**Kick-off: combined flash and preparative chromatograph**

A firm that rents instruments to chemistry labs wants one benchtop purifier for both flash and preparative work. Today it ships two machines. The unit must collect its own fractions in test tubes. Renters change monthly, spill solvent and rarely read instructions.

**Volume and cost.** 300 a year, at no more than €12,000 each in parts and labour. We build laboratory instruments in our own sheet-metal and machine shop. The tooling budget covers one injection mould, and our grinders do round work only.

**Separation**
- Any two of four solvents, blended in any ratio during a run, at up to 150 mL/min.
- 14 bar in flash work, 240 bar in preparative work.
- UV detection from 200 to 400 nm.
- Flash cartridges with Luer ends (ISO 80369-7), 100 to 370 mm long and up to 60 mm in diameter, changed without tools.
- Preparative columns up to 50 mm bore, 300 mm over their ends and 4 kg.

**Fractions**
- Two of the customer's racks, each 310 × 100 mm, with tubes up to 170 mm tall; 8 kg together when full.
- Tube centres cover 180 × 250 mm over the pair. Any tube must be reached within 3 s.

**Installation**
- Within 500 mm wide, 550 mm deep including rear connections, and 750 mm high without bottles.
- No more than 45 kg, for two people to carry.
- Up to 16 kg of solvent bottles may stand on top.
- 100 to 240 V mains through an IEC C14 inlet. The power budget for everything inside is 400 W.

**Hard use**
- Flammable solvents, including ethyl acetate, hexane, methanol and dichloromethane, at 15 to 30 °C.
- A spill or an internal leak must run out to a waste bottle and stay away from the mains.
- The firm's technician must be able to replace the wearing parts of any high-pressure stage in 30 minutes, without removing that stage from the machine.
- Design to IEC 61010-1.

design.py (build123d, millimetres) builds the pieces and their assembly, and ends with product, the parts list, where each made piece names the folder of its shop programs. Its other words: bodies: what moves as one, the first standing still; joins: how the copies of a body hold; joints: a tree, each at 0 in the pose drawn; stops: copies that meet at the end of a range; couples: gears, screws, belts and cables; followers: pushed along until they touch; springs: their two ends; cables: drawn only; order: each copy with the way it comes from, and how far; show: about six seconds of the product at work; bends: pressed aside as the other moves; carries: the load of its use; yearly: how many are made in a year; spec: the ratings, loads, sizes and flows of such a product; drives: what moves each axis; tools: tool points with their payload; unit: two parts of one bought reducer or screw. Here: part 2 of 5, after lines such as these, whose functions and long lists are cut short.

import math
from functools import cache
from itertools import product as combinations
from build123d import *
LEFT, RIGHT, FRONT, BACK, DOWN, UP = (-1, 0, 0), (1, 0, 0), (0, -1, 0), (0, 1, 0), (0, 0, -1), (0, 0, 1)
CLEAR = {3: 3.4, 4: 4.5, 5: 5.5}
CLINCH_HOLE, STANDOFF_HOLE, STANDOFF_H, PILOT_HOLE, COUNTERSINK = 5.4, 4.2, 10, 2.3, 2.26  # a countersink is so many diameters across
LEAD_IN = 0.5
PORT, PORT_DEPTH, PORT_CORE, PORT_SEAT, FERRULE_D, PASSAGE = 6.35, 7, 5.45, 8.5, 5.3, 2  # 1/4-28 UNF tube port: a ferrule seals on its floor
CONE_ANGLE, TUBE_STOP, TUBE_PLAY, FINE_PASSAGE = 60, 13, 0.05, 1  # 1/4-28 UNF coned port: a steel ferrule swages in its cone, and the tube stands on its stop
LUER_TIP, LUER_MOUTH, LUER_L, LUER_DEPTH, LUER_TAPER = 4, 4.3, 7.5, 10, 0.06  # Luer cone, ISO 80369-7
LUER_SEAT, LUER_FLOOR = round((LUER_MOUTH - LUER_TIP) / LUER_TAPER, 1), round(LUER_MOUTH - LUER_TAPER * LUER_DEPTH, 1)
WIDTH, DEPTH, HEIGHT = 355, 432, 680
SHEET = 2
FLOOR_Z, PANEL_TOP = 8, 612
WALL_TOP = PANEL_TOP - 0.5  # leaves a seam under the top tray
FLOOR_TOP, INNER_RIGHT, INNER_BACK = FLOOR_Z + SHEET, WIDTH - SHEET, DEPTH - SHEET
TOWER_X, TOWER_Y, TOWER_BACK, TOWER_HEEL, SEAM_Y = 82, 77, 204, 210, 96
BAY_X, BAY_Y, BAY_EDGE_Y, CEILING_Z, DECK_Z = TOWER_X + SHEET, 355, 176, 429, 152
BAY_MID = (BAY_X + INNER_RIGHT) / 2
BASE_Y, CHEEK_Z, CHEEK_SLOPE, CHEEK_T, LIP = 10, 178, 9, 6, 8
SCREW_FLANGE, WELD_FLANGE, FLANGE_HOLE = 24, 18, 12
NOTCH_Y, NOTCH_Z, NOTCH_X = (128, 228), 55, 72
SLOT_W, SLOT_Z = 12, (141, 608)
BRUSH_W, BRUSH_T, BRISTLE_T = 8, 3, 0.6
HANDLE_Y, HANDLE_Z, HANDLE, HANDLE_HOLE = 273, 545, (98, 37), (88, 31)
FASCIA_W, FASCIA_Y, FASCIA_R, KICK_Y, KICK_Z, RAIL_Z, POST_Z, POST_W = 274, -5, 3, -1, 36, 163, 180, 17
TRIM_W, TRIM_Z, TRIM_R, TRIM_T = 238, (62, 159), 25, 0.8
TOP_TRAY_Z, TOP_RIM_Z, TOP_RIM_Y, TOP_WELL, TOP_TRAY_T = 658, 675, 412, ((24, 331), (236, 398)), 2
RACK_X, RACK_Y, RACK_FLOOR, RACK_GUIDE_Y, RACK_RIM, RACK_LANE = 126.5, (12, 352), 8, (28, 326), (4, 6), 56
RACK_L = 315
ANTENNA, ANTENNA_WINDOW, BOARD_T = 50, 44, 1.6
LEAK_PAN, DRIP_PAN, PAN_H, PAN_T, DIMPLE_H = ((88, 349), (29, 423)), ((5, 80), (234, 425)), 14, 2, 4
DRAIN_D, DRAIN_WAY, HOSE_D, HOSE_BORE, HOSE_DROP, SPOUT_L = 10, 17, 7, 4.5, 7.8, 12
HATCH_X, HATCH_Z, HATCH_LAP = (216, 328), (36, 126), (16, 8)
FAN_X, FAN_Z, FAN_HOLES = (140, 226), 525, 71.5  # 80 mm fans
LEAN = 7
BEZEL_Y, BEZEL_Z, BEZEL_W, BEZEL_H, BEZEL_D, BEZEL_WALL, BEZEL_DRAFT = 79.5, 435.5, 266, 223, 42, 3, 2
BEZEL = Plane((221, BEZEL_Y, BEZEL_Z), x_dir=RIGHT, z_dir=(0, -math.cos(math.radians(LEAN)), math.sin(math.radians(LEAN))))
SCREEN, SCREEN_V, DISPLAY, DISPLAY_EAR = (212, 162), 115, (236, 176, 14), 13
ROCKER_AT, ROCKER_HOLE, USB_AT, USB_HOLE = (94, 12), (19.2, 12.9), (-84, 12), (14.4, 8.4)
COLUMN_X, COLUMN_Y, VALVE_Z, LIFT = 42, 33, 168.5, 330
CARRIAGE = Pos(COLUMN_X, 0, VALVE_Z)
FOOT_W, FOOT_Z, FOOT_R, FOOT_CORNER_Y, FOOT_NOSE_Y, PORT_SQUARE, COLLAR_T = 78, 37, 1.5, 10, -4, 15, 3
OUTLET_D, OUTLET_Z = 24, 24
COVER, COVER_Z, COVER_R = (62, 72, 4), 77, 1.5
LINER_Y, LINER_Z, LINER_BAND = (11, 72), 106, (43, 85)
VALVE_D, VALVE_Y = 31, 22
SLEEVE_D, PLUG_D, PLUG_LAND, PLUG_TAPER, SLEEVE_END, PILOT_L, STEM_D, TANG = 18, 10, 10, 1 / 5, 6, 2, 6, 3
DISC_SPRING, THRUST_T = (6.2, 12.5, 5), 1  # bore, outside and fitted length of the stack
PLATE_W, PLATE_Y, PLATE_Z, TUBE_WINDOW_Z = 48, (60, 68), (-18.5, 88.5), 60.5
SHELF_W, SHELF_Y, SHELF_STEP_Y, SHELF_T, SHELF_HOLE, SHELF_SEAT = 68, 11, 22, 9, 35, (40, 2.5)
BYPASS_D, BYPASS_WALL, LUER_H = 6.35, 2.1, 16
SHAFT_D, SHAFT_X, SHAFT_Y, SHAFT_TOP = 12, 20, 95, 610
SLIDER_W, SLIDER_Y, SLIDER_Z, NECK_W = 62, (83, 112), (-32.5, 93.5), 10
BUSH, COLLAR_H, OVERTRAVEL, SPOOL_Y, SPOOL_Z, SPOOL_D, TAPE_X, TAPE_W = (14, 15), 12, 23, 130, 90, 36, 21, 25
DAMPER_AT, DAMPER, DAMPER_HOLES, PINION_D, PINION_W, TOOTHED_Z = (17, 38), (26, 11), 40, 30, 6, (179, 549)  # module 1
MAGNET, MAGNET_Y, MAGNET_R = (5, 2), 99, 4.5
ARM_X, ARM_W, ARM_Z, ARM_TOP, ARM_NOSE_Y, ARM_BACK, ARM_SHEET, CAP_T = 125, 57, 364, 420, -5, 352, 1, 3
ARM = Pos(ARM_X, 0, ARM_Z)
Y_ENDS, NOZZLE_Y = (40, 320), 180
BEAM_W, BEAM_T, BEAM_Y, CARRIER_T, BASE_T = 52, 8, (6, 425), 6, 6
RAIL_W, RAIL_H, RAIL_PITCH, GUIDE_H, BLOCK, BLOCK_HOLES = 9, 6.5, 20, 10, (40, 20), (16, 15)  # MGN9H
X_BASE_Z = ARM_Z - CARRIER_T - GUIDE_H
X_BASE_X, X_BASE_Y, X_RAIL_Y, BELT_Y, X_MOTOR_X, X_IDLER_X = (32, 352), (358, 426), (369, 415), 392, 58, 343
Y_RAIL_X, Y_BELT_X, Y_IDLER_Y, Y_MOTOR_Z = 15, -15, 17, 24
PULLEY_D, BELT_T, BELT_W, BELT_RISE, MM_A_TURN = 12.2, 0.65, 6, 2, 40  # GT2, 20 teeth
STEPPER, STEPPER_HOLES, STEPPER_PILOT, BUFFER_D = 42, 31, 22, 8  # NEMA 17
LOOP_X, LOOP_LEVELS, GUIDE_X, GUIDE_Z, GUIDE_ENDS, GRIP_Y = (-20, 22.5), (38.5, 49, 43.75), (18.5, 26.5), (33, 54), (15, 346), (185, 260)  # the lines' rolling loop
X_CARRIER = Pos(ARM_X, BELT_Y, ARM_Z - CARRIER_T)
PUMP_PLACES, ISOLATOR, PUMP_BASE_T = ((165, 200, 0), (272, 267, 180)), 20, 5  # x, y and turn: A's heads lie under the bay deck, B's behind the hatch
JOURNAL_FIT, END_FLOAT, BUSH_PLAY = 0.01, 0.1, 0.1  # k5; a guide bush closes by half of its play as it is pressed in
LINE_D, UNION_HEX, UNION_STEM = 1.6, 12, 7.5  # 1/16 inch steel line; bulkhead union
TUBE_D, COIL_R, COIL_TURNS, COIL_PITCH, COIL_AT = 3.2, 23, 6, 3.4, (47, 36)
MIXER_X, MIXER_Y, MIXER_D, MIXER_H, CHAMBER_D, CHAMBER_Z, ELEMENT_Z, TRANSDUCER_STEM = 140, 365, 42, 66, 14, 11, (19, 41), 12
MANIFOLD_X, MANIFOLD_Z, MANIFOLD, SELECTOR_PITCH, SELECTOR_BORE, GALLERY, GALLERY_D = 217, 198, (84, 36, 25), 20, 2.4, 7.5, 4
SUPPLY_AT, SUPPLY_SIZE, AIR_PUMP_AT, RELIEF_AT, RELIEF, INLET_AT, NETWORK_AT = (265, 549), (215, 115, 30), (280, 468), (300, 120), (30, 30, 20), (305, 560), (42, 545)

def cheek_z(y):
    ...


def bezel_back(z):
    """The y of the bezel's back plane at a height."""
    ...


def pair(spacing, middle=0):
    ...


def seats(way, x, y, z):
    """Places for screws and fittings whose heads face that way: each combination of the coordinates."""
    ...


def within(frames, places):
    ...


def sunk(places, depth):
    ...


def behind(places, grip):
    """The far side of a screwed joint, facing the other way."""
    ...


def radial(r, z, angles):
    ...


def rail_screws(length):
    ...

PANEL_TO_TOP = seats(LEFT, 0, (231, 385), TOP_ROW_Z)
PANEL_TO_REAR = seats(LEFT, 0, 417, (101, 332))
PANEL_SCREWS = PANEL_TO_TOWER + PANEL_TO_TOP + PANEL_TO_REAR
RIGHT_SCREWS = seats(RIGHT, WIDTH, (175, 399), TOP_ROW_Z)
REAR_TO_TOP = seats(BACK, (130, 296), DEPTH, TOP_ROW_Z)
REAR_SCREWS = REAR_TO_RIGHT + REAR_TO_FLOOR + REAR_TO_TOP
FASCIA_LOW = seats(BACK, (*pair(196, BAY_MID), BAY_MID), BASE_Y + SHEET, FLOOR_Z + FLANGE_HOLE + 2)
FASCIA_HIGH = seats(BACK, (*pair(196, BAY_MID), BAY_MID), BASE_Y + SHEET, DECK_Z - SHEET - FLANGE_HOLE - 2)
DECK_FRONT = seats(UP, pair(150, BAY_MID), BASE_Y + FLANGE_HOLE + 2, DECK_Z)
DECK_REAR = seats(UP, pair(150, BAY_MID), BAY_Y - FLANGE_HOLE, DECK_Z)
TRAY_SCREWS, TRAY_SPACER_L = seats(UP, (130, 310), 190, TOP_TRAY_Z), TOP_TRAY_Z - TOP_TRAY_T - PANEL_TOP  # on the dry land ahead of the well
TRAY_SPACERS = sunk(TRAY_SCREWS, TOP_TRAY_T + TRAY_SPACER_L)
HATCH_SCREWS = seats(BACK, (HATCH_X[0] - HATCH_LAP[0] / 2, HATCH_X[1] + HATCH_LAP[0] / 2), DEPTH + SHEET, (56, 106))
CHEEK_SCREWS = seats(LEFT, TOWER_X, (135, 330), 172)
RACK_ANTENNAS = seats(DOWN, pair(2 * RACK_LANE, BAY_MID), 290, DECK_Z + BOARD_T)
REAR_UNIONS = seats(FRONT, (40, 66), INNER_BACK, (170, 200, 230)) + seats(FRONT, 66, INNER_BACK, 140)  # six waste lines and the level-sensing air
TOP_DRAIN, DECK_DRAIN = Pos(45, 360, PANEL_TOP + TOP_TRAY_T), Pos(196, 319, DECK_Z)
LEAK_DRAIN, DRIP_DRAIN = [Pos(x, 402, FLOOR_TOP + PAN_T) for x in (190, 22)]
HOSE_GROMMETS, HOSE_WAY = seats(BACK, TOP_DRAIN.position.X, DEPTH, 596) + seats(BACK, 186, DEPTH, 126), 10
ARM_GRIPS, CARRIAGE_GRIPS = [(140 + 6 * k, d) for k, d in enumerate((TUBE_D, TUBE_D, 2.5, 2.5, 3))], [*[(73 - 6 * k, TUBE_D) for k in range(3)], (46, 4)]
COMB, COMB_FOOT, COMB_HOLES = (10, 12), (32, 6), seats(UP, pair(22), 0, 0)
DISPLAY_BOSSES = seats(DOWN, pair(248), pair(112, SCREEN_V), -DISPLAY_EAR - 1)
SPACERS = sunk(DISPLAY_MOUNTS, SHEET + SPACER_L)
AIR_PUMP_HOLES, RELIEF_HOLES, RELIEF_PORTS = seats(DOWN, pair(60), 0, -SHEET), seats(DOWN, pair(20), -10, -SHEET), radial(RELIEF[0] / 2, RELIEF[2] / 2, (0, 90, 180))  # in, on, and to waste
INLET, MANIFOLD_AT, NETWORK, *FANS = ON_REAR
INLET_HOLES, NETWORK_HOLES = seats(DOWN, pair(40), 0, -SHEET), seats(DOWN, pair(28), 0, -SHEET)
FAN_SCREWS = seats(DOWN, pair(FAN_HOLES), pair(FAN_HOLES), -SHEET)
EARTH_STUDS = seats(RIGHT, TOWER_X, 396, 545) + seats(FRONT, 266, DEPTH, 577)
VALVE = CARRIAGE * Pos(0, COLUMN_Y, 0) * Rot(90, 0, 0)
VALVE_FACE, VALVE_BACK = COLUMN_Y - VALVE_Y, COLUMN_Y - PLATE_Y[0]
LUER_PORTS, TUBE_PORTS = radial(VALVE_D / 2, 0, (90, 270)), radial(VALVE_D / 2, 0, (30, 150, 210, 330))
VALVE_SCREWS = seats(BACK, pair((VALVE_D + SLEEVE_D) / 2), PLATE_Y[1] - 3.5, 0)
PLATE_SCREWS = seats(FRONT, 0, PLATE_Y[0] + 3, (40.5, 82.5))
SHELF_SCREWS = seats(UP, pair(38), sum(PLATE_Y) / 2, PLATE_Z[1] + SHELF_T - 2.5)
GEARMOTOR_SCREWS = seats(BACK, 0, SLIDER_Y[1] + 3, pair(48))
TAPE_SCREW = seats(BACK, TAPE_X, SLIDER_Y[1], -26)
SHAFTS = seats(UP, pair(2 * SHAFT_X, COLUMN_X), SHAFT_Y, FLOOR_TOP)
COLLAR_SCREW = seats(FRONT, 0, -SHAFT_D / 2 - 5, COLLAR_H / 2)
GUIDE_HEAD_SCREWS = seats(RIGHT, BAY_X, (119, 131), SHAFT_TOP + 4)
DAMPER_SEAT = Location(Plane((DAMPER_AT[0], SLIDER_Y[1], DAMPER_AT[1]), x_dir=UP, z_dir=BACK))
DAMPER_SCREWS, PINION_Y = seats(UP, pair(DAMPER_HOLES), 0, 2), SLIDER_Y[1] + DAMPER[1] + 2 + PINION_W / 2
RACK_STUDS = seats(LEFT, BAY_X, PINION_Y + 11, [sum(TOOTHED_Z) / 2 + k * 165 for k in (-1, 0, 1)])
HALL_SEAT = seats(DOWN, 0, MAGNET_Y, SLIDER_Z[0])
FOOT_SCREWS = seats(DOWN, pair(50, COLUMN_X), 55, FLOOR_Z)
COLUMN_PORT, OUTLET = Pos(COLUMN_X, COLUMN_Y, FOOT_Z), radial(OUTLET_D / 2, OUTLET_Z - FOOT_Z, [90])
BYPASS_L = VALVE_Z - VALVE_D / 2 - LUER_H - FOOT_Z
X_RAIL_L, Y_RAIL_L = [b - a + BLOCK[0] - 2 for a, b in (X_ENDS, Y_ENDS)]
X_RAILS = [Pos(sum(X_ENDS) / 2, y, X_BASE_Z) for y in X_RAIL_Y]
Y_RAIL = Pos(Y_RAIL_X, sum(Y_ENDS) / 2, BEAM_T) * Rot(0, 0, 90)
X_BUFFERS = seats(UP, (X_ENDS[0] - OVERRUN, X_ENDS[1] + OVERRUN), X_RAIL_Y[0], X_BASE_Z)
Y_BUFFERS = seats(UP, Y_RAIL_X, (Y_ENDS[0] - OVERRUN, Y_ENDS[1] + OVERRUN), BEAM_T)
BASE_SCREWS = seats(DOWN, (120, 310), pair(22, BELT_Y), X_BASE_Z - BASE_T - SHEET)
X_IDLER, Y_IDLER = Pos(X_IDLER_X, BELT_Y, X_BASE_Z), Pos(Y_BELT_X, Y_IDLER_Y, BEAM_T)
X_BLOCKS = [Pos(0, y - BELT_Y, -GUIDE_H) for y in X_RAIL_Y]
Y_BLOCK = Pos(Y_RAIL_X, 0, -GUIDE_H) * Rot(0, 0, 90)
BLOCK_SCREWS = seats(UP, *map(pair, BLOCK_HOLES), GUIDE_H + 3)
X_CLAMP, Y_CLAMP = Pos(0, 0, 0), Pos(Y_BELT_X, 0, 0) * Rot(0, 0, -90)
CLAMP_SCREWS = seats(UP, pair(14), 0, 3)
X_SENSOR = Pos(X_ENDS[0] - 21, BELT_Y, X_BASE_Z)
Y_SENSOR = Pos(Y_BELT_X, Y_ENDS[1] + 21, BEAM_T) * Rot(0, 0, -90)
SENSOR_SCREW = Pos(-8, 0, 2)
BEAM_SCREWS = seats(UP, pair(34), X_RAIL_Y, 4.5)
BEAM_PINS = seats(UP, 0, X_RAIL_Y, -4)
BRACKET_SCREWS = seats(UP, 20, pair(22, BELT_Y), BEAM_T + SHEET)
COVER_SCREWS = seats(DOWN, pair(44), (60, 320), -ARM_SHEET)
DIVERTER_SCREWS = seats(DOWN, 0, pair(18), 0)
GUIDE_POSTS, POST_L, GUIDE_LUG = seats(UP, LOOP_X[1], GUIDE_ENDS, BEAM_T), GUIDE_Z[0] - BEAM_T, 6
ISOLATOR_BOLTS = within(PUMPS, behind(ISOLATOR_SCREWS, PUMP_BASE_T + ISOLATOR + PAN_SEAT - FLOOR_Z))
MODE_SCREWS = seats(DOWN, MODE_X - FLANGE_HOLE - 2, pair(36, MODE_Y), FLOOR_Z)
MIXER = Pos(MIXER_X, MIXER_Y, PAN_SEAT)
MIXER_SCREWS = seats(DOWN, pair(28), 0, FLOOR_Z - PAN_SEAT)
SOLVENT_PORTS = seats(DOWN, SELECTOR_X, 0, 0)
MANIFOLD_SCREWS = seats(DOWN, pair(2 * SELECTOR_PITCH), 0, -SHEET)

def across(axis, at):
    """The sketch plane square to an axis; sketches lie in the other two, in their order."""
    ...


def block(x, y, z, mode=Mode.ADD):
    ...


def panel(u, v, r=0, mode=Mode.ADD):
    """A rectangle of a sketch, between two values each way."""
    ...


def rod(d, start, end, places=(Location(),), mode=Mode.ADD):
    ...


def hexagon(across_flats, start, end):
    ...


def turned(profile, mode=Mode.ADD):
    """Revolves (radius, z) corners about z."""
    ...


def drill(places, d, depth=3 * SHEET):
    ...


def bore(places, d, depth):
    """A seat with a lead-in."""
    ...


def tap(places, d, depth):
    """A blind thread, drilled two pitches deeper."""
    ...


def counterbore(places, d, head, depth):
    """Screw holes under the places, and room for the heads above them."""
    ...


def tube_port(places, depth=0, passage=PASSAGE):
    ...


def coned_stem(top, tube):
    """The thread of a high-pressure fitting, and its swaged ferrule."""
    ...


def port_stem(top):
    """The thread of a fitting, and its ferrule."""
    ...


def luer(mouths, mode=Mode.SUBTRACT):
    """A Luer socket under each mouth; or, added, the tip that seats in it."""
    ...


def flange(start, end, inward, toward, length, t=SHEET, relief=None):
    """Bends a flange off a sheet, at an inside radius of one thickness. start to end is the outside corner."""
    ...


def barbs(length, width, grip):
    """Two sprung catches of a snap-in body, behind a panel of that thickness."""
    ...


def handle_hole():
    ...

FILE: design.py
def make_left_panel():
    with BuildPart() as cover:
        with BuildSketch(across("x", 0)) as blank:
            Polygon((SEAM_Y, FLOOR_Z), (DEPTH, FLOOR_Z), (DEPTH, WALL_TOP), (TOWER_HEEL, WALL_TOP), (TOWER_BACK, HEIGHT), (SEAM_Y, HEIGHT), align=None)
            panel(NOTCH_Y, (0, NOTCH_Z), mode=Mode.SUBTRACT)
            fillet(blank.vertices(), 1.5)
            handle_hole()
        extrude(blank.sketch, SHEET, dir=RIGHT)
        drill(PANEL_SCREWS, CLEAR[4])
    return cover.part


def make_rear_panel():
    with BuildPart() as cover:
        with BuildSketch(across("y", INNER_BACK)) as blank:
            panel((SHEET, WIDTH), (FLOOR_Z, WALL_TOP))
            for x, row in combinations(FAN_X, range(-4, 5)):
                with Locations((x, FAN_Z + 8 * row)):
                    SlotOverall(2 * round(math.sqrt(37**2 - (8 * row) ** 2)), 5, mode=Mode.SUBTRACT)
            with Locations((MANIFOLD_X, 270)), GridLocations(70, 9, 3, 6):
                SlotOverall(58, 4, mode=Mode.SUBTRACT)
            with Locations((COLUMN_X + 2, 56)), GridLocations(1, 9, 1, 5):  # the fans blow into the head, and drive heavy vapour out low down
                SlotOverall(50, 4, mode=Mode.SUBTRACT)
            panel(HATCH_X, HATCH_Z, 5, Mode.SUBTRACT)
            panel(pair(28, INLET_AT[0]), pair(36, INLET_AT[1]), 3, Mode.SUBTRACT)
            panel(pair(17, NETWORK.position.X), pair(15, NETWORK.position.Z), 1, Mode.SUBTRACT)
        extrude(blank.sketch, SHEET, dir=BACK)
        flange((SHEET, DEPTH, 14), (SHEET, DEPTH, PANEL_TOP - 28), RIGHT, FRONT, SCREW_FLANGE)
        drill(PANEL_TO_REAR + HATCH_SCREWS, CLINCH_HOLE)
        drill(HOSE_GROMMETS, HOSE_WAY)
        drill(REAR_SCREWS + within(FANS, FAN_SCREWS) + within(MANIFOLD_AT, MANIFOLD_SCREWS), CLEAR[4])
        drill(within(INLET, INLET_HOLES) + within(NETWORK, NETWORK_HOLES), CLEAR[3])
        drill(sunk(within(MANIFOLD_AT, SOLVENT_PORTS), -SHEET) + REAR_UNIONS, 10.5)
        drill(sunk(EARTH_STUDS[1:], -SHEET), 4)
    return cover.part


def make_hatch():
    """Opens on the heads and check valves of pump B, for a change of seals."""
    with BuildPart() as hatch:
        with BuildSketch(across("y", DEPTH)) as blank:
            panel(*[(a - lap, b + lap) for (a, b), lap in zip((HATCH_X, HATCH_Z), HATCH_LAP)], 4)
            with Locations((sum(HATCH_X) / 2, HATCH_Z[0] + 24)), GridLocations(52, 9, 2, 5):
                SlotOverall(44, 4, mode=Mode.SUBTRACT)
        extrude(blank.sketch, SHEET, dir=BACK)
        drill(HATCH_SCREWS, CLEAR[4])
    return hatch.part


def make_brush_strip(side=1):
    """Closes half of the tower's slot; its bristles part round the carriage's neck."""
    half, valve = (SLOT_Z[1] - SLOT_Z[0]) / 2, VALVE_Z - sum(SLOT_Z) / 2
    with BuildPart() as strip:
        block((side * SLOT_W / 2, side * (SLOT_W / 2 + BRUSH_W)), (0, BRUSH_T), (-half, half))
        block((side * 0.2, side * SLOT_W / 2), (0, BRISTLE_T), (-half, half))
        block(pair(NECK_W + 0.6), (0, BRISTLE_T), (valve - STEM_D, valve + SLIDER_Z[1] + 2), Mode.SUBTRACT)
    return strip.part


def make_top_deck():
    front, heel = 146, TOWER_HEEL + 2
    with BuildPart() as deck:
        with BuildSketch(across("z", PANEL_TOP - SHEET)) as blank:
            panel((SHEET, INNER_RIGHT), (front, INNER_BACK))
            panel((0, BAY_X + 1), (0, heel), mode=Mode.SUBTRACT)
        extrude(blank.sketch, SHEET)
        flange((SHEET, heel + 6, PANEL_TOP), (SHEET, 400, PANEL_TOP), RIGHT, DOWN, SCREW_FLANGE)
        flange((INNER_RIGHT, front + 14, PANEL_TOP), (INNER_RIGHT, 412, PANEL_TOP), LEFT, DOWN, SCREW_FLANGE)
        flange((100, INNER_BACK, PANEL_TOP), (326, INNER_BACK, PANEL_TOP), FRONT, DOWN, SCREW_FLANGE)
        drill(PANEL_TO_TOP + RIGHT_SCREWS + REAR_TO_TOP + TRAY_SPACERS, CLINCH_HOLE)
        drill([TOP_DRAIN], DRAIN_WAY)
    return deck.part


def make_bay_deck():
    with BuildPart() as deck:
        with BuildSketch(across("z", DECK_Z - SHEET)) as blank:
            panel(pair(2 * RACK_X, BAY_MID), (BASE_Y + 3, RACK_Y[1]), 3)
            with Locations(*[(at.position.X, at.position.Y) for at in RACK_ANTENNAS]):
                RectangleRounded(ANTENNA_WINDOW, ANTENNA_WINDOW, 2, mode=Mode.SUBTRACT)
        extrude(blank.sketch, SHEET)
        drill(DECK_FRONT + DECK_REAR, CLEAR[4])
        drill([DECK_DRAIN], DRAIN_D)
    return deck.part


def make_cheek():
    rear = BAY_Y - 1
    with BuildPart() as cheek:
        with BuildSketch(across("x", BAY_X)) as blank:
            Polygon((BASE_Y, DECK_Z), (rear, DECK_Z), (rear, cheek_z(rear)), (BASE_Y, CHEEK_Z), align=None)
        extrude(blank.sketch, CHEEK_T, dir=RIGHT)
        drill(CHEEK_SCREWS, 4, SHEET + CHEEK_T)
    return cheek.part


def trim_outline(gap=0):
    with BuildSketch(across("y", FASCIA_Y)) as outline:
        panel(pair(TRIM_W + 2 * gap, BAY_MID), (TRIM_Z[0] - gap, TRIM_Z[1] + gap))
        fillet(outline.vertices().group_by(Axis.Y)[0], TRIM_R + gap)
        fillet(outline.vertices().group_by(Axis.Y)[-1], 2 + gap)
    return outline.sketch


def make_fascia():
    with BuildPart() as fascia:
        with BuildSketch(across("y", FASCIA_Y)) as outline:
            panel(pair(FASCIA_W, BAY_MID), (FLOOR_Z, POST_Z))
            panel(pair(FASCIA_W - 2 * POST_W, BAY_MID), (RAIL_Z, HEIGHT), 3.5, Mode.SUBTRACT)
            fillet(outline.vertices().group_by(Axis.Y)[-1], 4)
        extrude(outline.sketch, BASE_Y - FASCIA_Y, dir=BACK)
        fillet(fascia.edges().group_by(Axis.Y)[0].filter_by(lambda e: e.center().Z > FLOOR_Z + 1), FASCIA_R)
        block((0, 2 * WIDTH), (FASCIA_Y, KICK_Y), (0, KICK_Z), Mode.SUBTRACT)
        extrude(trim_outline(0.2), TRIM_T, dir=BACK, mode=Mode.SUBTRACT)
        with BuildSketch(across("y", BASE_Y)) as pocket:
            panel(pair(FASCIA_W - 2 * POST_W, BAY_MID), (KICK_Z + 4, 124), 8)
        extrude(pocket.sketch, 10, dir=FRONT, mode=Mode.SUBTRACT)
        tap(sunk(FASCIA_LOW + FASCIA_HIGH, SHEET), 4, 7)
    return fascia.part


def make_trim_plate():
    with BuildPart() as trim:
        extrude(trim_outline(), TRIM_T, dir=BACK)
    return trim.part


def top_tray_form(wall=0, skirt=0):
    """The tray's outer form, or with a wall the room beneath it; the skirt is trimmed off after forming."""
    draft, low = math.tan(math.radians(3)), PANEL_TOP - 10

    def plan(z):
        rise = (z - PANEL_TOP) * draft + wall
        front = bezel_back(z) + 0.3 + wall
        corners = [(BAY_X + 2 + rise, front), (WIDTH - rise, front), (WIDTH - rise, DEPTH - rise), (rise, DEPTH - rise), (rise, TOWER_HEEL + 2 + rise), (BAY_X + 2 + rise, TOWER_HEEL + 2 + rise)]
        return Wire.make_polygon([(x, y, z) for x, y in corners])

    with BuildPart() as form:
        add(Solid.make_loft([plan(low), plan(TOP_RIM_Z - wall)], ruled=True))
        with BuildSketch(across("x", -1)) as step:
            Polygon((0, TOP_TRAY_Z - wall), (TOP_RIM_Y - 3 + wall, TOP_TRAY_Z - wall), (TOP_RIM_Y + wall, HEIGHT), (0, HEIGHT), align=None)
        extrude(step.sketch, WIDTH + 2, dir=RIGHT, mode=Mode.SUBTRACT)
        edges = form.edges().filter_by(lambda e: e.center().Z > PANEL_TOP)
        ridges = [edge.center() for edge in edges if not edge.is_interior]
        fillet(edges.filter_by(lambda e: e.is_interior), 3 + wall)
        fillet([form.edges().sort_by_distance(at)[0] for at in ridges], 5 - wall)
        with BuildSketch(across("z", PANEL_TOP + TOP_TRAY_T - wall)) as well:
            panel(*[(a - wall, b + wall) for a, b in TOP_WELL], 12 + wall)
        extrude(well.sketch, TOP_TRAY_Z - PANEL_TOP, taper=-3, mode=Mode.SUBTRACT)
        rims = form.edges(Select.LAST).group_by(Axis.Z)
        fillet(rims[-1], 5 - wall)
        fillet(rims[0], 4 + wall)
        block((-9, WIDTH + 9), (0, DEPTH + 9), (0, PANEL_TOP - skirt), Mode.SUBTRACT)
    return form.part


def make_top_tray():
    with BuildPart() as tray:
        add(top_tray_form())
        add(top_tray_form(TOP_TRAY_T), mode=Mode.SUBTRACT)
        drill(TRAY_SCREWS, CLEAR[4])
        drill([TOP_DRAIN], DRAIN_D)
    return tray.part


def make_rack_tray():
    """A basin with a lane for each rack, which drops in between the front rim and a stop."""
    floor, (rim, rim_h) = DECK_Z + RACK_FLOOR, RACK_RIM
    front, rear = RACK_Y[0] + rim, RACK_Y[1] - rim
    guides = [(0, 30, 3), (0, 8, 13), *[(side * 108, 22, 3) for side in (-1, 1)], *[(side * 113, 12, 15) for side in (-1, 1)]]  # middle, width, height
    with BuildPart() as tray:
        with BuildSketch(across("z", DECK_Z)) as plan:
            panel(pair(2 * RACK_X, BAY_MID), RACK_Y, 3)
        extrude(plan.sketch, RACK_FLOOR + rim_h)
        with BuildSketch(across("z", floor)) as basin:
            panel(pair(226, BAY_MID), RACK_GUIDE_Y)
            for span in ((front, RACK_GUIDE_Y[0]), (RACK_GUIDE_Y[1], rear)):
                panel(pair(238, BAY_MID), span, 5.5)
            for x in pair(2 * RACK_LANE, BAY_MID):
                panel(pair(40, x), (front + RACK_L, front + RACK_L + rim), mode=Mode.SUBTRACT)
        extrude(basin.sketch, rim_h, mode=Mode.SUBTRACT)
        for x, width, height in guides:
            block(pair(width, BAY_MID + x), RACK_GUIDE_Y, (floor, floor + height))
        drill(behind(DECK_FRONT + DECK_REAR, 0), 10, 3.5)  # the deck's screw heads locate it
        drill(behind([DECK_DRAIN], 0), DRAIN_WAY, 1)  # seats on the drain's rubber flange
        drill(behind([DECK_DRAIN], 0), HOSE_BORE, RACK_FLOOR)
        with BuildSketch(across("z", DECK_Z)) as pockets:
            with Locations(*[(at.position.X, at.position.Y) for at in RACK_ANTENNAS]):
                RectangleRounded(ANTENNA + 4, ANTENNA + 4, 4)
        extrude(pockets.sketch, 2.5, mode=Mode.SUBTRACT)
    return tray.part


def pan_blank(plan, low, wall):
    """A pan's outer form, or with a wall the room in it."""
    with BuildSketch(across("z", low + wall)) as outline:
        panel(*[(a + 1 + wall, b - 1 - wall) for a, b in plan], 14 - wall)
    body = extrude(outline.sketch, FLOOR_TOP + PAN_H - low - wall, taper=-3)
    fillet(body.edges().group_by(Axis.Z)[0], 5 - wall)


FLANK = math.tan(math.radians(22.5))  # how far a wall shifts the corner of a 45 degree flank


def leak_pan_form(wall=0):
    """Every bolt passes through the top of a dimple, above what the drain leaves standing."""
    with BuildPart() as form:
        pan_blank(LEAK_PAN, FLOOR_TOP, wall)
        for places, d in ((ISOLATOR_BOLTS + MODE_SCREWS, ISOLATOR + 2), ([MIXER], MIXER_D + 2)):
            r = d / 2 - (PAN_T - wall) * FLANK
            with Locations(*[(at.position.X, at.position.Y, FLOOR_TOP + wall) for at in places]):
                Cone(r + DIMPLE_H, r, DIMPLE_H, align=(Align.CENTER, Align.CENTER, Align.MIN), mode=Mode.SUBTRACT)
    return form.part


def make_leak_pan():
    with BuildPart() as pan:
        add(leak_pan_form())
        add(leak_pan_form(PAN_T), mode=Mode.SUBTRACT)
        drill(sunk(ISOLATOR_BOLTS, DIMPLE_H), CLEAR[5])
        drill(sunk(MODE_SCREWS + within(MIXER, MIXER_SCREWS), DIMPLE_H), CLEAR[4])
        drill([LEAK_DRAIN], DRAIN_D)
    return pan.part


def drip_pan_form(wall=0):
    """Its ledge lies on the inner wall's flange, and its sump on the floor."""
    with BuildPart() as form:
        pan_blank(DRIP_PAN, FLOOR_TOP + SHEET, wall)
        with BuildSketch(across("z", FLOOR_TOP + SHEET + wall)) as sump:
            inset = wall * FLANK
            panel(*[(a + inset, b - inset) for a, b in ((DRIP_PAN[0][0] + 6.5, 62), (DRIP_PAN[1][0] + 8, DRIP_PAN[1][1] - 8))], 9 - inset)
        extrude(sump.sketch, -SHEET, taper=45)
    return form.part


def make_drip_pan():
    with BuildPart() as pan:
        add(drip_pan_form())
        add(drip_pan_form(PAN_T), mode=Mode.SUBTRACT)
        drill([DRIP_DRAIN], DRAIN_D)
    return pan.part


SPOUT = Pos(0, 0, -HOSE_DROP) * Rot(-90, 0, 0)


def make_drain():
    """A rubber elbow whose neck snaps into a hole in a tray."""
    r, low = DRAIN_D / 2, -HOSE_DROP - HOSE_D / 2 - 0.2
    with BuildPart() as drain:
        turned([(0, 1), (r + 1, 1), (r + 1.5, 0), (r, 0), (r, -PAN_T), (r + 2, -PAN_T), (r + 2, -PAN_T - 1.5), (r, -PAN_T - 1.5), (r, low), (0, low)])
        rod(HOSE_D, 0, SPOUT_L, [SPOUT])
        rod(HOSE_BORE, -HOSE_DROP - 2.5, 1, mode=Mode.SUBTRACT)
        rod(HOSE_BORE - 0.5, 0, SPOUT_L, [SPOUT], Mode.SUBTRACT)
    return drain.part


# Display
def bezel_form(wall=0):
    with BuildPart() as form:
        with BuildSketch(Plane.XY.offset(-wall)) as face:
            panel(pair(BEZEL_W - 2 * wall), (wall, BEZEL_H - wall), 6 - wall)
        extrude(face.sketch, BEZEL_D - wall, dir=DOWN, taper=-BEZEL_DRAFT)
        fillet(form.edges().group_by(Axis.Z)[-1], 4.5 - wall)
    return form.part


def bezel_openings():
    with BuildPart() as openings:
        with BuildSketch(Plane.XY.offset(-BEZEL_WALL)) as holes:
            panel(pair(SCREEN[0]), pair(SCREEN[1], SCREEN_V), 1)
            for (u, v), (width, height) in ((ROCKER_AT, ROCKER_HOLE), (USB_AT, USB_HOLE)):
                panel(pair(width, u), pair(height, v))
        extrude(holes.sketch, BEZEL_WALL)
        with BuildSketch(Plane.XY.offset(0.8 - BEZEL_WALL)) as bevel:
            panel(pair(SCREEN[0]), pair(SCREEN[1], SCREEN_V), 1)
        extrude(bevel.sketch, BEZEL_WALL - 0.8, taper=-60)
    return openings.part


def make_bezel():
    with BuildPart() as bezel:
        add(bezel_form())
        add(bezel_form(BEZEL_WALL), mode=Mode.SUBTRACT)
        bosses, height = sunk(DISPLAY_BOSSES, 1), DISPLAY_EAR - BEZEL_WALL
        with Locations(*bosses):
            Cone(3.15, 3, height, align=(Align.CENTER, Align.CENTER, Align.MAX))
        fillet(bezel.edges(Select.LAST).filter_by(GeomType.CIRCLE).group_by(Axis.Z)[-1], 0.8)
        with Locations(*bosses):
            Cone(PILOT_HOLE / 2 - 0.06, PILOT_HOLE / 2 + 0.06, height + 0.5, align=(Align.CENTER, Align.CENTER, Align.MAX), mode=Mode.SUBTRACT)
        add(bezel_openings(), mode=Mode.SUBTRACT)
    return bezel.part


def make_display():
    width, height, depth = DISPLAY
    with BuildPart() as display:
        block(pair(width), pair(height, SCREEN_V), (-BEZEL_WALL - 0.2, -BEZEL_WALL - depth))
        for at in DISPLAY_BOSSES:
            block((0, math.copysign(128, at.position.X)), pair(10, at.position.Y), (-DISPLAY_EAR, -DISPLAY_EAR - 1))
        drill(DISPLAY_BOSSES, CLEAR[3], 1)
        drill(SPACERS, 4, 8)
    return display.part


def make_spacer(d, length, stud=6):
    with BuildPart() as spacer:
        rod(d, -stud, 0)
        hexagon({3: 5.5, 4: 7}[d], 0, length)
        drill([Pos(0, 0, length)], d, 9)
    return spacer.part


def make_grommet(length, width=0, r=0):
    """Lines a round hole in a sheet, or an opening with round corners."""
    lip = 1.2
    with BuildPart() as grommet:
        for top, height, grow, mode in ((lip, lip, 1, Mode.ADD), (0, SHEET, 0, Mode.ADD), (-SHEET, lip, 1, Mode.ADD), (lip, SHEET + 2 * lip, -lip, Mode.SUBTRACT)):
            with BuildSketch(Plane.XY.offset(top)) as outline:
                RectangleRounded(length + 2 * grow, width + 2 * grow, r + grow) if width else Circle(length / 2 + grow)
            extrude(outline.sketch, -height, mode=mode)
    return grommet.part


def make_comb(grips):
    """Each line snaps sideways into an eye of its own size."""
    width, height = COMB
    with BuildPart() as comb:
        with BuildSketch(across("y", 0)) as plan:
            panel(pair(COMB_FOOT[0]), (0, COMB_FOOT[1]))
            panel(pair(width), (0, max(grips)[0] + 5))
            fillet(plan.vertices().filter_by(lambda v: abs(v.X) < width and v.Y < 2 * COMB_FOOT[1]), 1.5)
            for out, d in grips:
                with Locations((0, out)):
                    Circle(d / 2, mode=Mode.SUBTRACT)
                panel((0, width), pair(0.7 * d, out), mode=Mode.SUBTRACT)
        extrude(plan.sketch, height / 2, both=True)
        drill(sunk(COMB_HOLES, -COMB_FOOT[1]), CLEAR[4], COMB_FOOT[1])
    return comb.part


def make_arm_comb():
    return make_comb(ARM_GRIPS)


def make_carriage_comb():
    return make_comb(CARRIAGE_GRIPS)


def make_rocker():
    with BuildPart() as rocker:
        block(pair(21), pair(15), (0, 2))
        block(pair(19), pair(12.7), (-11, 0))
        block(pair(7.8), pair(4.8), (-17, -11))
        barbs(8, 12.7, BEZEL_WALL)
        with BuildSketch(Plane.XZ) as key:
            Polygon((-8, 2), (8, 2), (8, 5), (0, 3.2), (-8, 3), align=None)
        extrude(key.sketch, 5, both=True)
    return rocker.part


def make_usb_socket():  # USB type A
    with BuildPart() as socket:
        block(pair(16), pair(10), (0, 0.8))
        block(pair(14.2), pair(8.2), (-20, 0))
        barbs(6, 8.2, BEZEL_WALL)
        block(pair(12.5), pair(5.1), (-8.6, 1), Mode.SUBTRACT)
        block(pair(11.1), (0.2, 2), (-8.6, 0))
    return socket.part


def make_handle():
    with BuildPart() as handle:
        with BuildSketch() as rim:
            RectangleRounded(*HANDLE, 2)
        extrude(rim.sketch, 2)
        chamfer(handle.edges().group_by(Axis.Z)[-1], 1)
        with BuildSketch() as cup:
            RectangleRounded(HANDLE_HOLE[0] - 0.2, HANDLE_HOLE[1] - 0.2, 2)
        extrude(cup.sketch, -20)
        barbs(30, HANDLE_HOLE[1] - 0.2, SHEET)
        with BuildSketch(Plane.YZ) as grip:
            Polygon((-13.5, 3), (-13.5, 0), (-4, -18), (13.8, -18), (13.8, 3), align=None)
        extrude(grip.sketch, 42, both=True, mode=Mode.SUBTRACT)
    return handle.part


# Flash column
def make_column_foot():
    left, right = pair(FOOT_W, COLUMN_X)
    with BuildPart() as foot:
        with BuildSketch(across("z", FLOOR_TOP)) as plan:
            with BuildLine():
                Polyline((left, FOOT_CORNER_Y), (left, TOWER_Y), (right, TOWER_Y), (right, FOOT_CORNER_Y))
                ThreePointArc((right, FOOT_CORNER_Y), (COLUMN_X, FOOT_NOSE_Y), (left, FOOT_CORNER_Y))
            make_face()
            fillet(plan.vertices(), 5)
        extrude(plan.sketch, FOOT_Z - FLOOR_TOP, dir=UP)
        fillet(foot.edges().group_by(Axis.Z)[-1], FOOT_R)
        with BuildSketch(Plane(COLUMN_PORT)) as window:
            RectangleRounded(PORT_SQUARE + 0.2, PORT_SQUARE + 0.2, 2.1)
        extrude(window.sketch, -COLLAR_T, mode=Mode.SUBTRACT)
        with BuildSketch(across("z", FLOOR_TOP)) as tunnel, Locations((COLUMN_X, TOWER_Y)):  # for the port, its nut and its tube
            SlotCenterToCenter(2 * (TOWER_Y - COLUMN_Y), OUTLET_D + 1, rotation=90)
        extrude(tunnel.sketch, FOOT_Z - COLLAR_T - FLOOR_TOP, mode=Mode.SUBTRACT)
        drill(sunk(FOOT_SCREWS, SHEET), PILOT_HOLE, 13)
    return foot.part


def make_column_port():
    length = FOOT_Z - FLOOR_TOP
    with BuildPart() as port:
        with BuildSketch() as collar:
            RectangleRounded(PORT_SQUARE, PORT_SQUARE, 2)
        extrude(collar.sketch, -COLLAR_T)
        rod(OUTLET_D, -length, -COLLAR_T)
        luer([Location()])  # takes a flash cartridge's outlet
        drill([Location()], LUER_FLOOR, FOOT_Z - OUTLET_Z + 1)
        tube_port(OUTLET, OUTLET_D / 2)
        tap(behind([Location()], length), 4, 7)
    return port.part


def make_bypass_tube():
    """Stands in for a flash cartridge, and has the same ends."""
    root, r, top = LUER_L - LUER_SEAT, BYPASS_D / 2, [Pos(0, 0, BYPASS_L)]
    with BuildPart() as tube:
        turned([(0, root), ((LUER_TIP + LUER_TAPER * LUER_L) / 2, root), (r, root + 4), (r, BYPASS_L), (0, BYPASS_L)])
        luer([Location()], Mode.ADD)
        luer(top)
        drill(top, LUER_FLOOR, LUER_DEPTH + 1)
        drill(top, BYPASS_D - 2 * BYPASS_WALL, BYPASS_L + LUER_SEAT)
    return tube.part


def make_antenna_cover():
    with BuildPart() as cover:
        with BuildSketch() as face:
            RectangleRounded(*COVER[:2], 3)
        extrude(face.sketch, COVER[2])
        fillet(cover.edges().group_by(Axis.Z)[-1], COVER_R)
        with BuildSketch() as pocket:
            RectangleRounded(ANTENNA + 4, ANTENNA + 4, 4)
        extrude(pocket.sketch, 2, mode=Mode.SUBTRACT)
    return cover.part


def make_liner():
    with BuildPart() as liner:
        block((TOWER_X - 2, TOWER_X), LINER_Y, (FOOT_Z, LINER_Z))
        block((TOWER_X - 4, TOWER_X), LINER_Y, LINER_BAND)
    return liner.part


def make_guide_shaft():
    length = SHAFT_TOP - FLOOR_TOP
    with BuildPart() as shaft:
        rod(SHAFT_D, 0, length)
        tap([Pos(0, 0, length), Rot(180, 0, 0)], 5, 12)
    return shaft.part


def make_guide_head():
    low, top = SHAFT_TOP - 4, SHAFT_TOP + 12
    with BuildPart() as head:
        with BuildSketch(across("z", low)) as plan:
            panel(pair(SLIDER_W, COLUMN_X), (SLIDER_Y[0], 137))
            panel((COLUMN_X, TOWER_X), (113, 137))
            fillet(plan.vertices(), 3.5)
        extrude(plan.sketch, top - low)
        ends = sunk(SHAFTS, FLOOR_TOP - top)
        drill(ends, CLEAR[5], top - low)
        bore(behind(ends, top - low), SHAFT_D + 0.1, SHAFT_TOP - low)
        tap(sunk(GUIDE_HEAD_SCREWS, SHEET), 4, 9)
    return head.part


SLIDER_BORES = seats(UP, pair(2 * SHAFT_X), SHAFT_Y, SLIDER_Z[1])
BUSHES = SLIDER_BORES + behind(SLIDER_BORES, SLIDER_Z[1] - SLIDER_Z[0])
STEM_AXIS = seats(BACK, 0, SLIDER_Y[1], 0)


def make_slider():
    with BuildPart() as slider:
        block(pair(SLIDER_W), SLIDER_Y, SLIDER_Z)
        for span in ((STEM_D, TUBE_WINDOW_Z - 12), (TUBE_WINDOW_Z + 12, SLIDER_Z[1])):
            block(pair(NECK_W), (PLATE_Y[1], SLIDER_Y[0]), span)
        drill(seats(BACK, 0, SLIDER_Y[1], TUBE_WINDOW_Z), 18, SLIDER_Y[1] - SLIDER_Y[0])
        drill(SLIDER_BORES, SHAFT_D + 1, SLIDER_Z[1] - SLIDER_Z[0])
        bore(BUSHES, *BUSH)
        drill(STEM_AXIS, STEM_D + 0.1, SLIDER_Y[1] - PLATE_Y[1])
        drill(STEM_AXIS, 16, 20)
        tap(sunk(PLATE_SCREWS, 5), 3, 8)
        tap(sunk(GEARMOTOR_SCREWS, 3) + TAPE_SCREW + within(DAMPER_SEAT, sunk(DAMPER_SCREWS, 2)), 3, 7)
        tap(HALL_SEAT, 5, 12)
        drill(HALL_SEAT, 4.2, -SLIDER_Z[0])
    return slider.part


def make_carriage_plate():
    with BuildPart() as plate:
        with BuildSketch(across("y", PLATE_Y[0])) as face:
            panel(pair(PLATE_W), PLATE_Z)
            fillet(face.vertices().group_by(Axis.Y)[0], 3)
            with Locations((0, TUBE_WINDOW_Z)):
                SlotOverall(22, 7, mode=Mode.SUBTRACT)
            with Locations((0, TUBE_WINDOW_Z + 10)):
                Circle(1.5, mode=Mode.SUBTRACT)
            Circle(STEM_D / 2 + 0.25, mode=Mode.SUBTRACT)
        extrude(face.sketch, PLATE_Y[1] - PLATE_Y[0], dir=BACK)
        drill(seats(FRONT, 0, PLATE_Y[0], 0), SLEEVE_D + 0.25, PILOT_L)
        counterbore(PLATE_SCREWS + VALVE_SCREWS, 3, 6, 5)
        tap(sunk(SHELF_SCREWS, SHELF_T - 2.5), 3, 7)
    return plate.part


def make_cartridge_shelf():
    with BuildPart() as shelf:
        with BuildSketch(across("z", PLATE_Z[1])) as plan:
            panel(pair(SHELF_W), (SHELF_Y, SHELF_STEP_Y))
            panel(pair(PLATE_W), (SHELF_Y, PLATE_Y[1]))
            fillet(plan.vertices(), 3)
            with Locations((0, COLUMN_Y)):
                Circle(SHELF_HOLE / 2, mode=Mode.SUBTRACT)
        extrude(plan.sketch, SHELF_T)
        drill([Pos(0, COLUMN_Y, PLATE_Z[1] + SHELF_T)], *SHELF_SEAT)
        counterbore(SHELF_SCREWS, 3, 6, SHELF_T)
    return shelf.part


def make_valve_body():
    with BuildPart() as body:
        r = VALVE_D / 2
        turned([(0, VALVE_FACE), (r - 1, VALVE_FACE), (r, VALVE_FACE - 1), (r, VALVE_BACK), (0, VALVE_BACK)])
        bore(behind([Location()], -VALVE_BACK), SLEEVE_D, SLEEVE_END - VALVE_BACK)
        drill(LUER_PORTS + TUBE_PORTS, PORT, r - PLUG_D / 2)
        tap(within(VALVE.inverse() * CARRIAGE, sunk(VALVE_SCREWS, 4.5)), 3, 9)
    return body.part


# The flash valve's ports: 30 waste, 90 sample, 150 the cap of a sample cartridge, 210 solvent, 270 column, 330 air. A cross hole and two grooves join them.
# At 0 solvent goes to waste and air dries the column; at 60 solvent goes to the column; at 120 it goes to the cap, and the sample port to the column.
# Disc springs push the tapered plug into its sleeve with 110 N, which seats it at 35 bar and takes up wear; it turns with 0.8 N m.
# The motor stops it by counting from the magnet in its stem, which lies over the Hall switch at 0.
SPRING_SEAT = VALVE_BACK - PILOT_L
SLEEVE_BACK, PLUG_BACK, SLEEVE_BORE = SPRING_SEAT + END_FLOAT, SPRING_SEAT + DISC_SPRING[2] + THRUST_T, DISC_SPRING[1] + 0.2
CROSS_HOLE, PLUG_GROOVES, GROOVE_W, GROOVE_R = radial(PLUG_D, 0, [30]), (120, 300), 1.5, 3.8


def plug_r(z):
    return (PLUG_D - PLUG_TAPER * z) / 2


def make_valve_sleeve():
    """Seals on the plug and under the six ferrules, which also key it; its end is the valve's pilot."""
    r, inside, small = SLEEVE_D / 2 + 0.03, SLEEVE_BORE / 2, plug_r(PLUG_LAND / 2)
    with BuildPart() as sleeve:
        turned([(small, SLEEVE_END), (r - 0.5, SLEEVE_END), (r, SLEEVE_END - 0.5), (r, SLEEVE_BACK), (inside + LEAD_IN, SLEEVE_BACK), (inside, SLEEVE_BACK + LEAD_IN),
                (inside, (PLUG_D - SLEEVE_BORE) / PLUG_TAPER), (small, PLUG_LAND / 2)])
        ports = LUER_PORTS + TUBE_PORTS
        drill(ports, PORT_CORE, PORT_SEAT)
        with Locations(*sunk(ports, PORT_SEAT)):  # a ferrule's rim beds into this cone
            Cone(0, PORT_CORE / 2, PORT_CORE / 2 / math.tan(math.radians(59)), align=(Align.CENTER, Align.CENTER, Align.MAX), mode=Mode.SUBTRACT)
        drill(ports, PASSAGE, VALVE_D / 2)
    return sleeve.part


def make_valve_plug():
    end = PLUG_LAND / 2
    with BuildPart() as plug:
        turned([(0, end), (plug_r(end), end), (plug_r(-end), -end), (plug_r(-end), PLUG_BACK), (0, PLUG_BACK)])
        drill(CROSS_HOLE, PASSAGE, 2 * PLUG_D)
        with Locations(*[Rot(0, 0, a) for a in PLUG_GROOVES]):
            block((GROOVE_R, PLUG_D), pair(PLUG_D), pair(GROOVE_W), Mode.SUBTRACT)
        block(pair(TANG + 0.02), pair(2 * PLUG_D), (PLUG_BACK, PLUG_BACK + 6), Mode.SUBTRACT)
    return plug.part


GEARMOTOR_Z = COLUMN_Y - SLIDER_Y[1]
STEM_SCREW, MAGNET_SEAT = radial(6.5, GEARMOTOR_Z + 9, [0]), radial(MAGNET_R, COLUMN_Y - MAGNET_Y, [270])


def make_valve_stem():
    tip, hub = PLUG_BACK + 5.5, (GEARMOTOR_Z + 3, GEARMOTOR_Z + 19.8)
    with BuildPart() as stem:
        rod(STEM_D, hub[1], tip)
        rod(14, *hub)
        for side in (-1, 1):
            block((side * TANG / 2, side * STEM_D), pair(2 * STEM_D), (PLUG_BACK - 0.5, tip), Mode.SUBTRACT)
        drill(behind([Location()], -hub[0]), 6, 13)
        drill(sunk(STEM_SCREW, -0.5), 3, 7)
        rod(MAGNET[0] + 0.1, 0, 2 * MAGNET[1], MAGNET_SEAT, Mode.SUBTRACT)
    return stem.part

def make_valve_gearmotor():
    with BuildPart() as motor:
        rod(37, -28, 0)
        rod(33, -58, -28)
        rod(30, -70, -58)
        rod(12, 0, 2.5)
        block(pair(12), pair(56), (-3, 0))
        drill(seats(UP, 0, pair(48), 0), CLEAR[3], 3)
        drill([Pos(0, 0, 2.5)], 6.1, 20)
    return motor.part


def make_valve_gearmotor_shaft():
    with BuildPart() as shaft:
        rod(6, -17, 15)
        block((2.5, 4), pair(8), (4, 15), Mode.SUBTRACT)
    return shaft.part


def make_hall_switch():
    with BuildPart() as switch:
        rod(4, SLIDER_Z[0] + 8.5, 0)
        rod(5, -10, 8)
    return switch.part


def make_damper():
    with BuildPart() as damper:
        with BuildSketch() as ears:
            SlotCenterToCenter(DAMPER_HOLES, 8)
        extrude(ears.sketch, 2)
        rod(DAMPER[0], 0, DAMPER[1])
        drill([Pos(0, 0, DAMPER[1])], 6.1, DAMPER[1] - 2)
        drill(DAMPER_SCREWS, CLEAR[3], 2)
    return damper.part


def make_damper_pinion():  # its teeth are left out
    with BuildPart() as pinion:
        rod(6, 2.05, DAMPER[1] + 2)
        rod(PINION_D - 0.4, *pair(PINION_W, PINION_Y - SLIDER_Y[1]))
    return pinion.part


def make_damper_rack():  # its teeth are left out
    with BuildPart() as rack:
        block((COLUMN_X + DAMPER_AT[0] + PINION_D / 2, TOWER_X), pair(PINION_W + 2, PINION_Y), TOOTHED_Z)
        block((TOWER_X - 4, TOWER_X), (PINION_Y, PINION_Y + 18), TOOTHED_Z)
        drill(sunk(RACK_STUDS, -SHEET - 4), CLEAR[4])
    return rack.part


def make_relief_valve():
    with BuildPart() as valve:
        block(pair(RELIEF[0]), pair(RELIEF[1]), (0, RELIEF[2]))
        rod(18, RELIEF[2], RELIEF[2] + 18)  # its spring's bonnet
        tube_port(RELIEF_PORTS)
        drill(sunk(RELIEF_HOLES, SHEET), 3, 7)
    return valve.part


def make_luer_fitting(male):
    top = LUER_H + LUER_SEAT - LUER_L if male else LUER_H
    with BuildPart() as fitting:
        port_stem(1)
        hexagon(9.5, 1, 7)
        turned([(0, 7), (2.8, 7), (2.8, 9), (3.8, 10), (3.8, top), (0, top)])
        if male:
            luer(behind([Location()], -LUER_H), Mode.ADD)
        else:
            rod(6.2, top, top + 3)
            luer([Pos(0, 0, top + 3)])
        rod(PASSAGE, -PORT_SEAT, 2 * LUER_H, mode=Mode.SUBTRACT)
    return fitting.part


def make_tube_nut(tube=0):
    """Without a tube it is a blind plug."""
    with BuildPart() as nut:
        port_stem(1)
        turned([(0, 1), (5, 1), (5, 8.5), (4, 9.5), (0, 9.5)])
        if tube:
            drill([Pos(0, 0, 9.5)], tube, 20)
    return nut.part


def make_steel_nut(tube):
    with BuildPart() as nut:
        coned_stem(4, tube)
        hexagon(8, 4, 9)
        drill([Pos(0, 0, 9)], tube + TUBE_PLAY, 22)
    return nut.part


UNION_PORTS = [*behind([Location()], UNION_STEM), Pos(0, 0, UNION_HEX)]


def make_union():
    with BuildPart() as union:
        hexagon(14, 0, UNION_HEX)
        rod(10, -UNION_STEM, 0)
        tube_port(UNION_PORTS, UNION_HEX)
    return union.part


def make_slide_bush():
    with BuildPart() as bush:
        rod(BUSH[0] + 0.04, -BUSH[1], 0)
        drill([Location()], SHAFT_D + 0.08, BUSH[1])
    return bush.part


def make_bumper():
    with BuildPart() as bumper:
        rod(22, 0, COLLAR_H)
        drill([Pos(0, 0, COLLAR_H)], SHAFT_D, COLLAR_H)
        drill(COLLAR_SCREW, 4, 11)
    return bumper.part


def make_spring_spool():
    with BuildPart() as spool:
        r, (far, near) = SPOOL_D / 2, pair(TAPE_W, COLUMN_X + TAPE_X - TOWER_X)
        turned([(0, 0), (7, 0), (7, near + 1), (r + 2, near + 1), (r + 2, near), (r, near), (r, far), (r + 2, far), (r + 2, far - 1), (0, far - 1)])
        drill([Location()], 4, 8)
    return spool.part


# Collector but for the arm's cover and cap
def make_collector_base():
    top = X_BASE_Z
    with BuildPart() as base:
        with BuildSketch(across("z", top - BASE_T)) as plan:
            panel(X_BASE_X, X_BASE_Y, 3)
            with Locations((X_MOTOR_X, BELT_Y)):  # slots to tension the belt
                SlotCenterToCenter(3, STEPPER_PILOT + 0.2, mode=Mode.SUBTRACT)
                with GridLocations(STEPPER_HOLES, STEPPER_HOLES, 2, 2):
                    SlotCenterToCenter(3, CLEAR[3], mode=Mode.SUBTRACT)
        extrude(plan.sketch, BASE_T)
        drill(within(X_RAILS, rail_screws(X_RAIL_L)) + X_BUFFERS + [X_IDLER, X_SENSOR * SENSOR_SCREW], 3, 2 * BASE_T)
        drill(BASE_SCREWS, 4, 2 * BASE_T)
    return base.part


def make_x_carriage():
    with BuildPart() as carriage:
        with BuildSketch() as plan:
            RectangleRounded(44, 68, 3)
        extrude(plan.sketch, CARRIER_T)
        counterbore(within(X_BLOCKS, BLOCK_SCREWS) + within(X_CLAMP, CLAMP_SCREWS), 3, 6, CARRIER_T)
        to_carriage = X_CARRIER.inverse() * ARM
        drill(within(to_carriage, BEAM_SCREWS), 4, 2 * CARRIER_T)
        drill(within(to_carriage, sunk(BEAM_PINS, -4)), 3, CARRIER_T)
    return carriage.part


def make_beam():
    with BuildPart() as beam:
        with BuildSketch() as plan:
            panel(pair(BEAM_W), BEAM_Y, 2)
            with Locations((0, sum(Y_ENDS) / 2)):
                SlotCenterToCenter(Y_ENDS[1] - Y_ENDS[0] + 4, NOZZLE_D + 2, rotation=90, mode=Mode.SUBTRACT)
        extrude(plan.sketch, BEAM_T)
        drill(within(Y_RAIL, rail_screws(Y_RAIL_L)) + Y_BUFFERS + [Y_IDLER, Y_SENSOR * SENSOR_SCREW] + BRACKET_SCREWS + COVER_SCREWS + GUIDE_POSTS, 3, 2 * BEAM_T)
        drill(sunk(BEAM_PINS, -4 - BEAM_T), 3.1, BEAM_T)
        counterbore(BEAM_SCREWS, 4, 8, BEAM_T)
        drill(within(Pos(0, BELT_Y, BEAM_T - 3), CLAMP_SCREWS), 6, BEAM_T)  # a driver's way to the X belt's clamp
    return beam.part


def make_y_carriage():
    with BuildPart() as carriage:
        with BuildSketch() as plan:
            panel((-25, 26.5), (-14, 21), 3)
        extrude(plan.sketch, CARRIER_T)
        counterbore(within(Y_BLOCK, BLOCK_SCREWS) + within(Y_CLAMP, CLAMP_SCREWS), 3, 6, CARRIER_T)
        drill(DIVERTER_SCREWS, CLEAR[3], CARRIER_T)
        drill([Pos(0, 0, CARRIER_T)], NOZZLE_D + 0.5, CARRIER_T)
    return carriage.part


def make_motor_bracket():
    span, wall_x = pair(STEPPER + 2, BELT_Y), 11
    with BuildPart() as bracket:
        with BuildSketch(across("z", Y_MOTOR_Z - SHEET)) as plan:
            panel((Y_BELT_X - STEPPER / 2, wall_x), span)
            with Locations((Y_BELT_X, BELT_Y)):
                Circle(STEPPER_PILOT / 2 + 0.1, mode=Mode.SUBTRACT)
                with GridLocations(STEPPER_HOLES, STEPPER_HOLES, 2, 2):
                    Circle(CLEAR[3] / 2, mode=Mode.SUBTRACT)
        extrude(plan.sketch, SHEET)
        flange(*[(wall_x, y, Y_MOTOR_Z) for y in span], LEFT, DOWN, Y_MOTOR_Z - BEAM_T)
        flange(*[(wall_x - SHEET, y, BEAM_T) for y in span], UP, RIGHT, BEAM_W / 2 - wall_x + SHEET)
        with BuildSketch(across("z", BEAM_T)) as slots, Locations(*[(at.position.X, at.position.Y) for at in BRACKET_SCREWS]):  # to tension the belt, from above
            SlotCenterToCenter(6, CLEAR[3], rotation=90)
        extrude(slots.sketch, SHEET, mode=Mode.SUBTRACT)
    return bracket.part


def make_line_guide():
    """Grips the two tubes and the lead just behind its middle, and carries their fixed legs in its channel as the loop rolls."""
    (face, back), (low, top), (front, rear) = GUIDE_X, GUIDE_Z, GUIDE_ENDS
    with BuildPart() as guide:
        with BuildSketch(across("x", face)) as side:
            panel((front - 4, rear + 4), (low, low + GUIDE_LUG))
            panel((front + 6, rear - 6), GUIDE_Z)
            fillet(side.vertices().filter_by(lambda v: front < v.X < rear and v.Y > low), 3)
        extrude(side.sketch, back - face, dir=RIGHT)
        with BuildSketch(across("x", face)) as channel:
            for span in ((front + 9, GRIP_Y[0]), (GRIP_Y[1], rear - 9)):
                panel(span, (low + 3, top - 2.5), 3)
            for z, d in zip(LOOP_LEVELS, (TUBE_D, TUBE_D, 2.5)):
                panel((GRIP_Y[0] - 4, GRIP_Y[1] + 4), pair(d, z))
        extrude(channel.sketch, back - face - 2, dir=RIGHT, mode=Mode.SUBTRACT)
        drill(sunk(GUIDE_POSTS, -POST_L - GUIDE_LUG), CLEAR[3], GUIDE_LUG)
    return guide.part


def make_belt_clamp():
    """Hangs under a carriage; its ribs lie between the teeth of one run of the belt, and its vane trips the home sensor."""
    low, inside = 1 - GUIDE_H, PULLEY_D / 2
    with BuildPart() as clamp:
        block(pair(24), (-4, inside + 3.5), (low, 0))
        block((-24, -12), pair(1.4), (low + 3, 0))
        groove = (low, BELT_RISE + BELT_W + 0.5 - GUIDE_H)
        block(pair(26), (inside, inside + BELT_T), groove, Mode.SUBTRACT)
        with GridLocations(2, 0, 11, 1):
            block(pair(1.1), (inside - 0.8, inside), groove, Mode.SUBTRACT)
        drill(sunk(CLAMP_SCREWS, 3), PILOT_HOLE, GUIDE_H)
    return clamp.part


CAP_AT = Location(Plane((0, ARM_NOSE_Y, -ARM_SHEET), x_dir=RIGHT, z_dir=BEZEL.z_dir))
ARM_H = ARM_TOP - ARM_Z + ARM_SHEET


def make_arm_cover():
    t, top = ARM_SHEET, ARM_TOP - ARM_Z
    front = lambda z: ARM_NOSE_Y + CAP_T / math.cos(math.radians(LEAN)) + (z + t) * math.tan(math.radians(LEAN))
    with BuildPart() as cover:
        block(pair(ARM_W), (front(top), ARM_BACK), (top - t, top))
        for side, inward in ((-1, RIGHT), (1, LEFT)):
            x = side * ARM_W / 2
            flange((x, front(top), top), (x, ARM_BACK, top), inward, DOWN, ARM_H, t)
            with BuildSketch(across("x", x)) as nose:
                Polygon((front(-t), -t), (front(top), -t), (front(top), top - 4 * t), (front(top - 4 * t), top - 4 * t), align=None)
            extrude(nose.sketch, t, dir=inward)
            flange((x, front(1.5 * t), -t), (x, ARM_BACK, -t), UP, inward, 11, t)
        drill(COVER_SCREWS, CLEAR[3], t)
    return cover.part
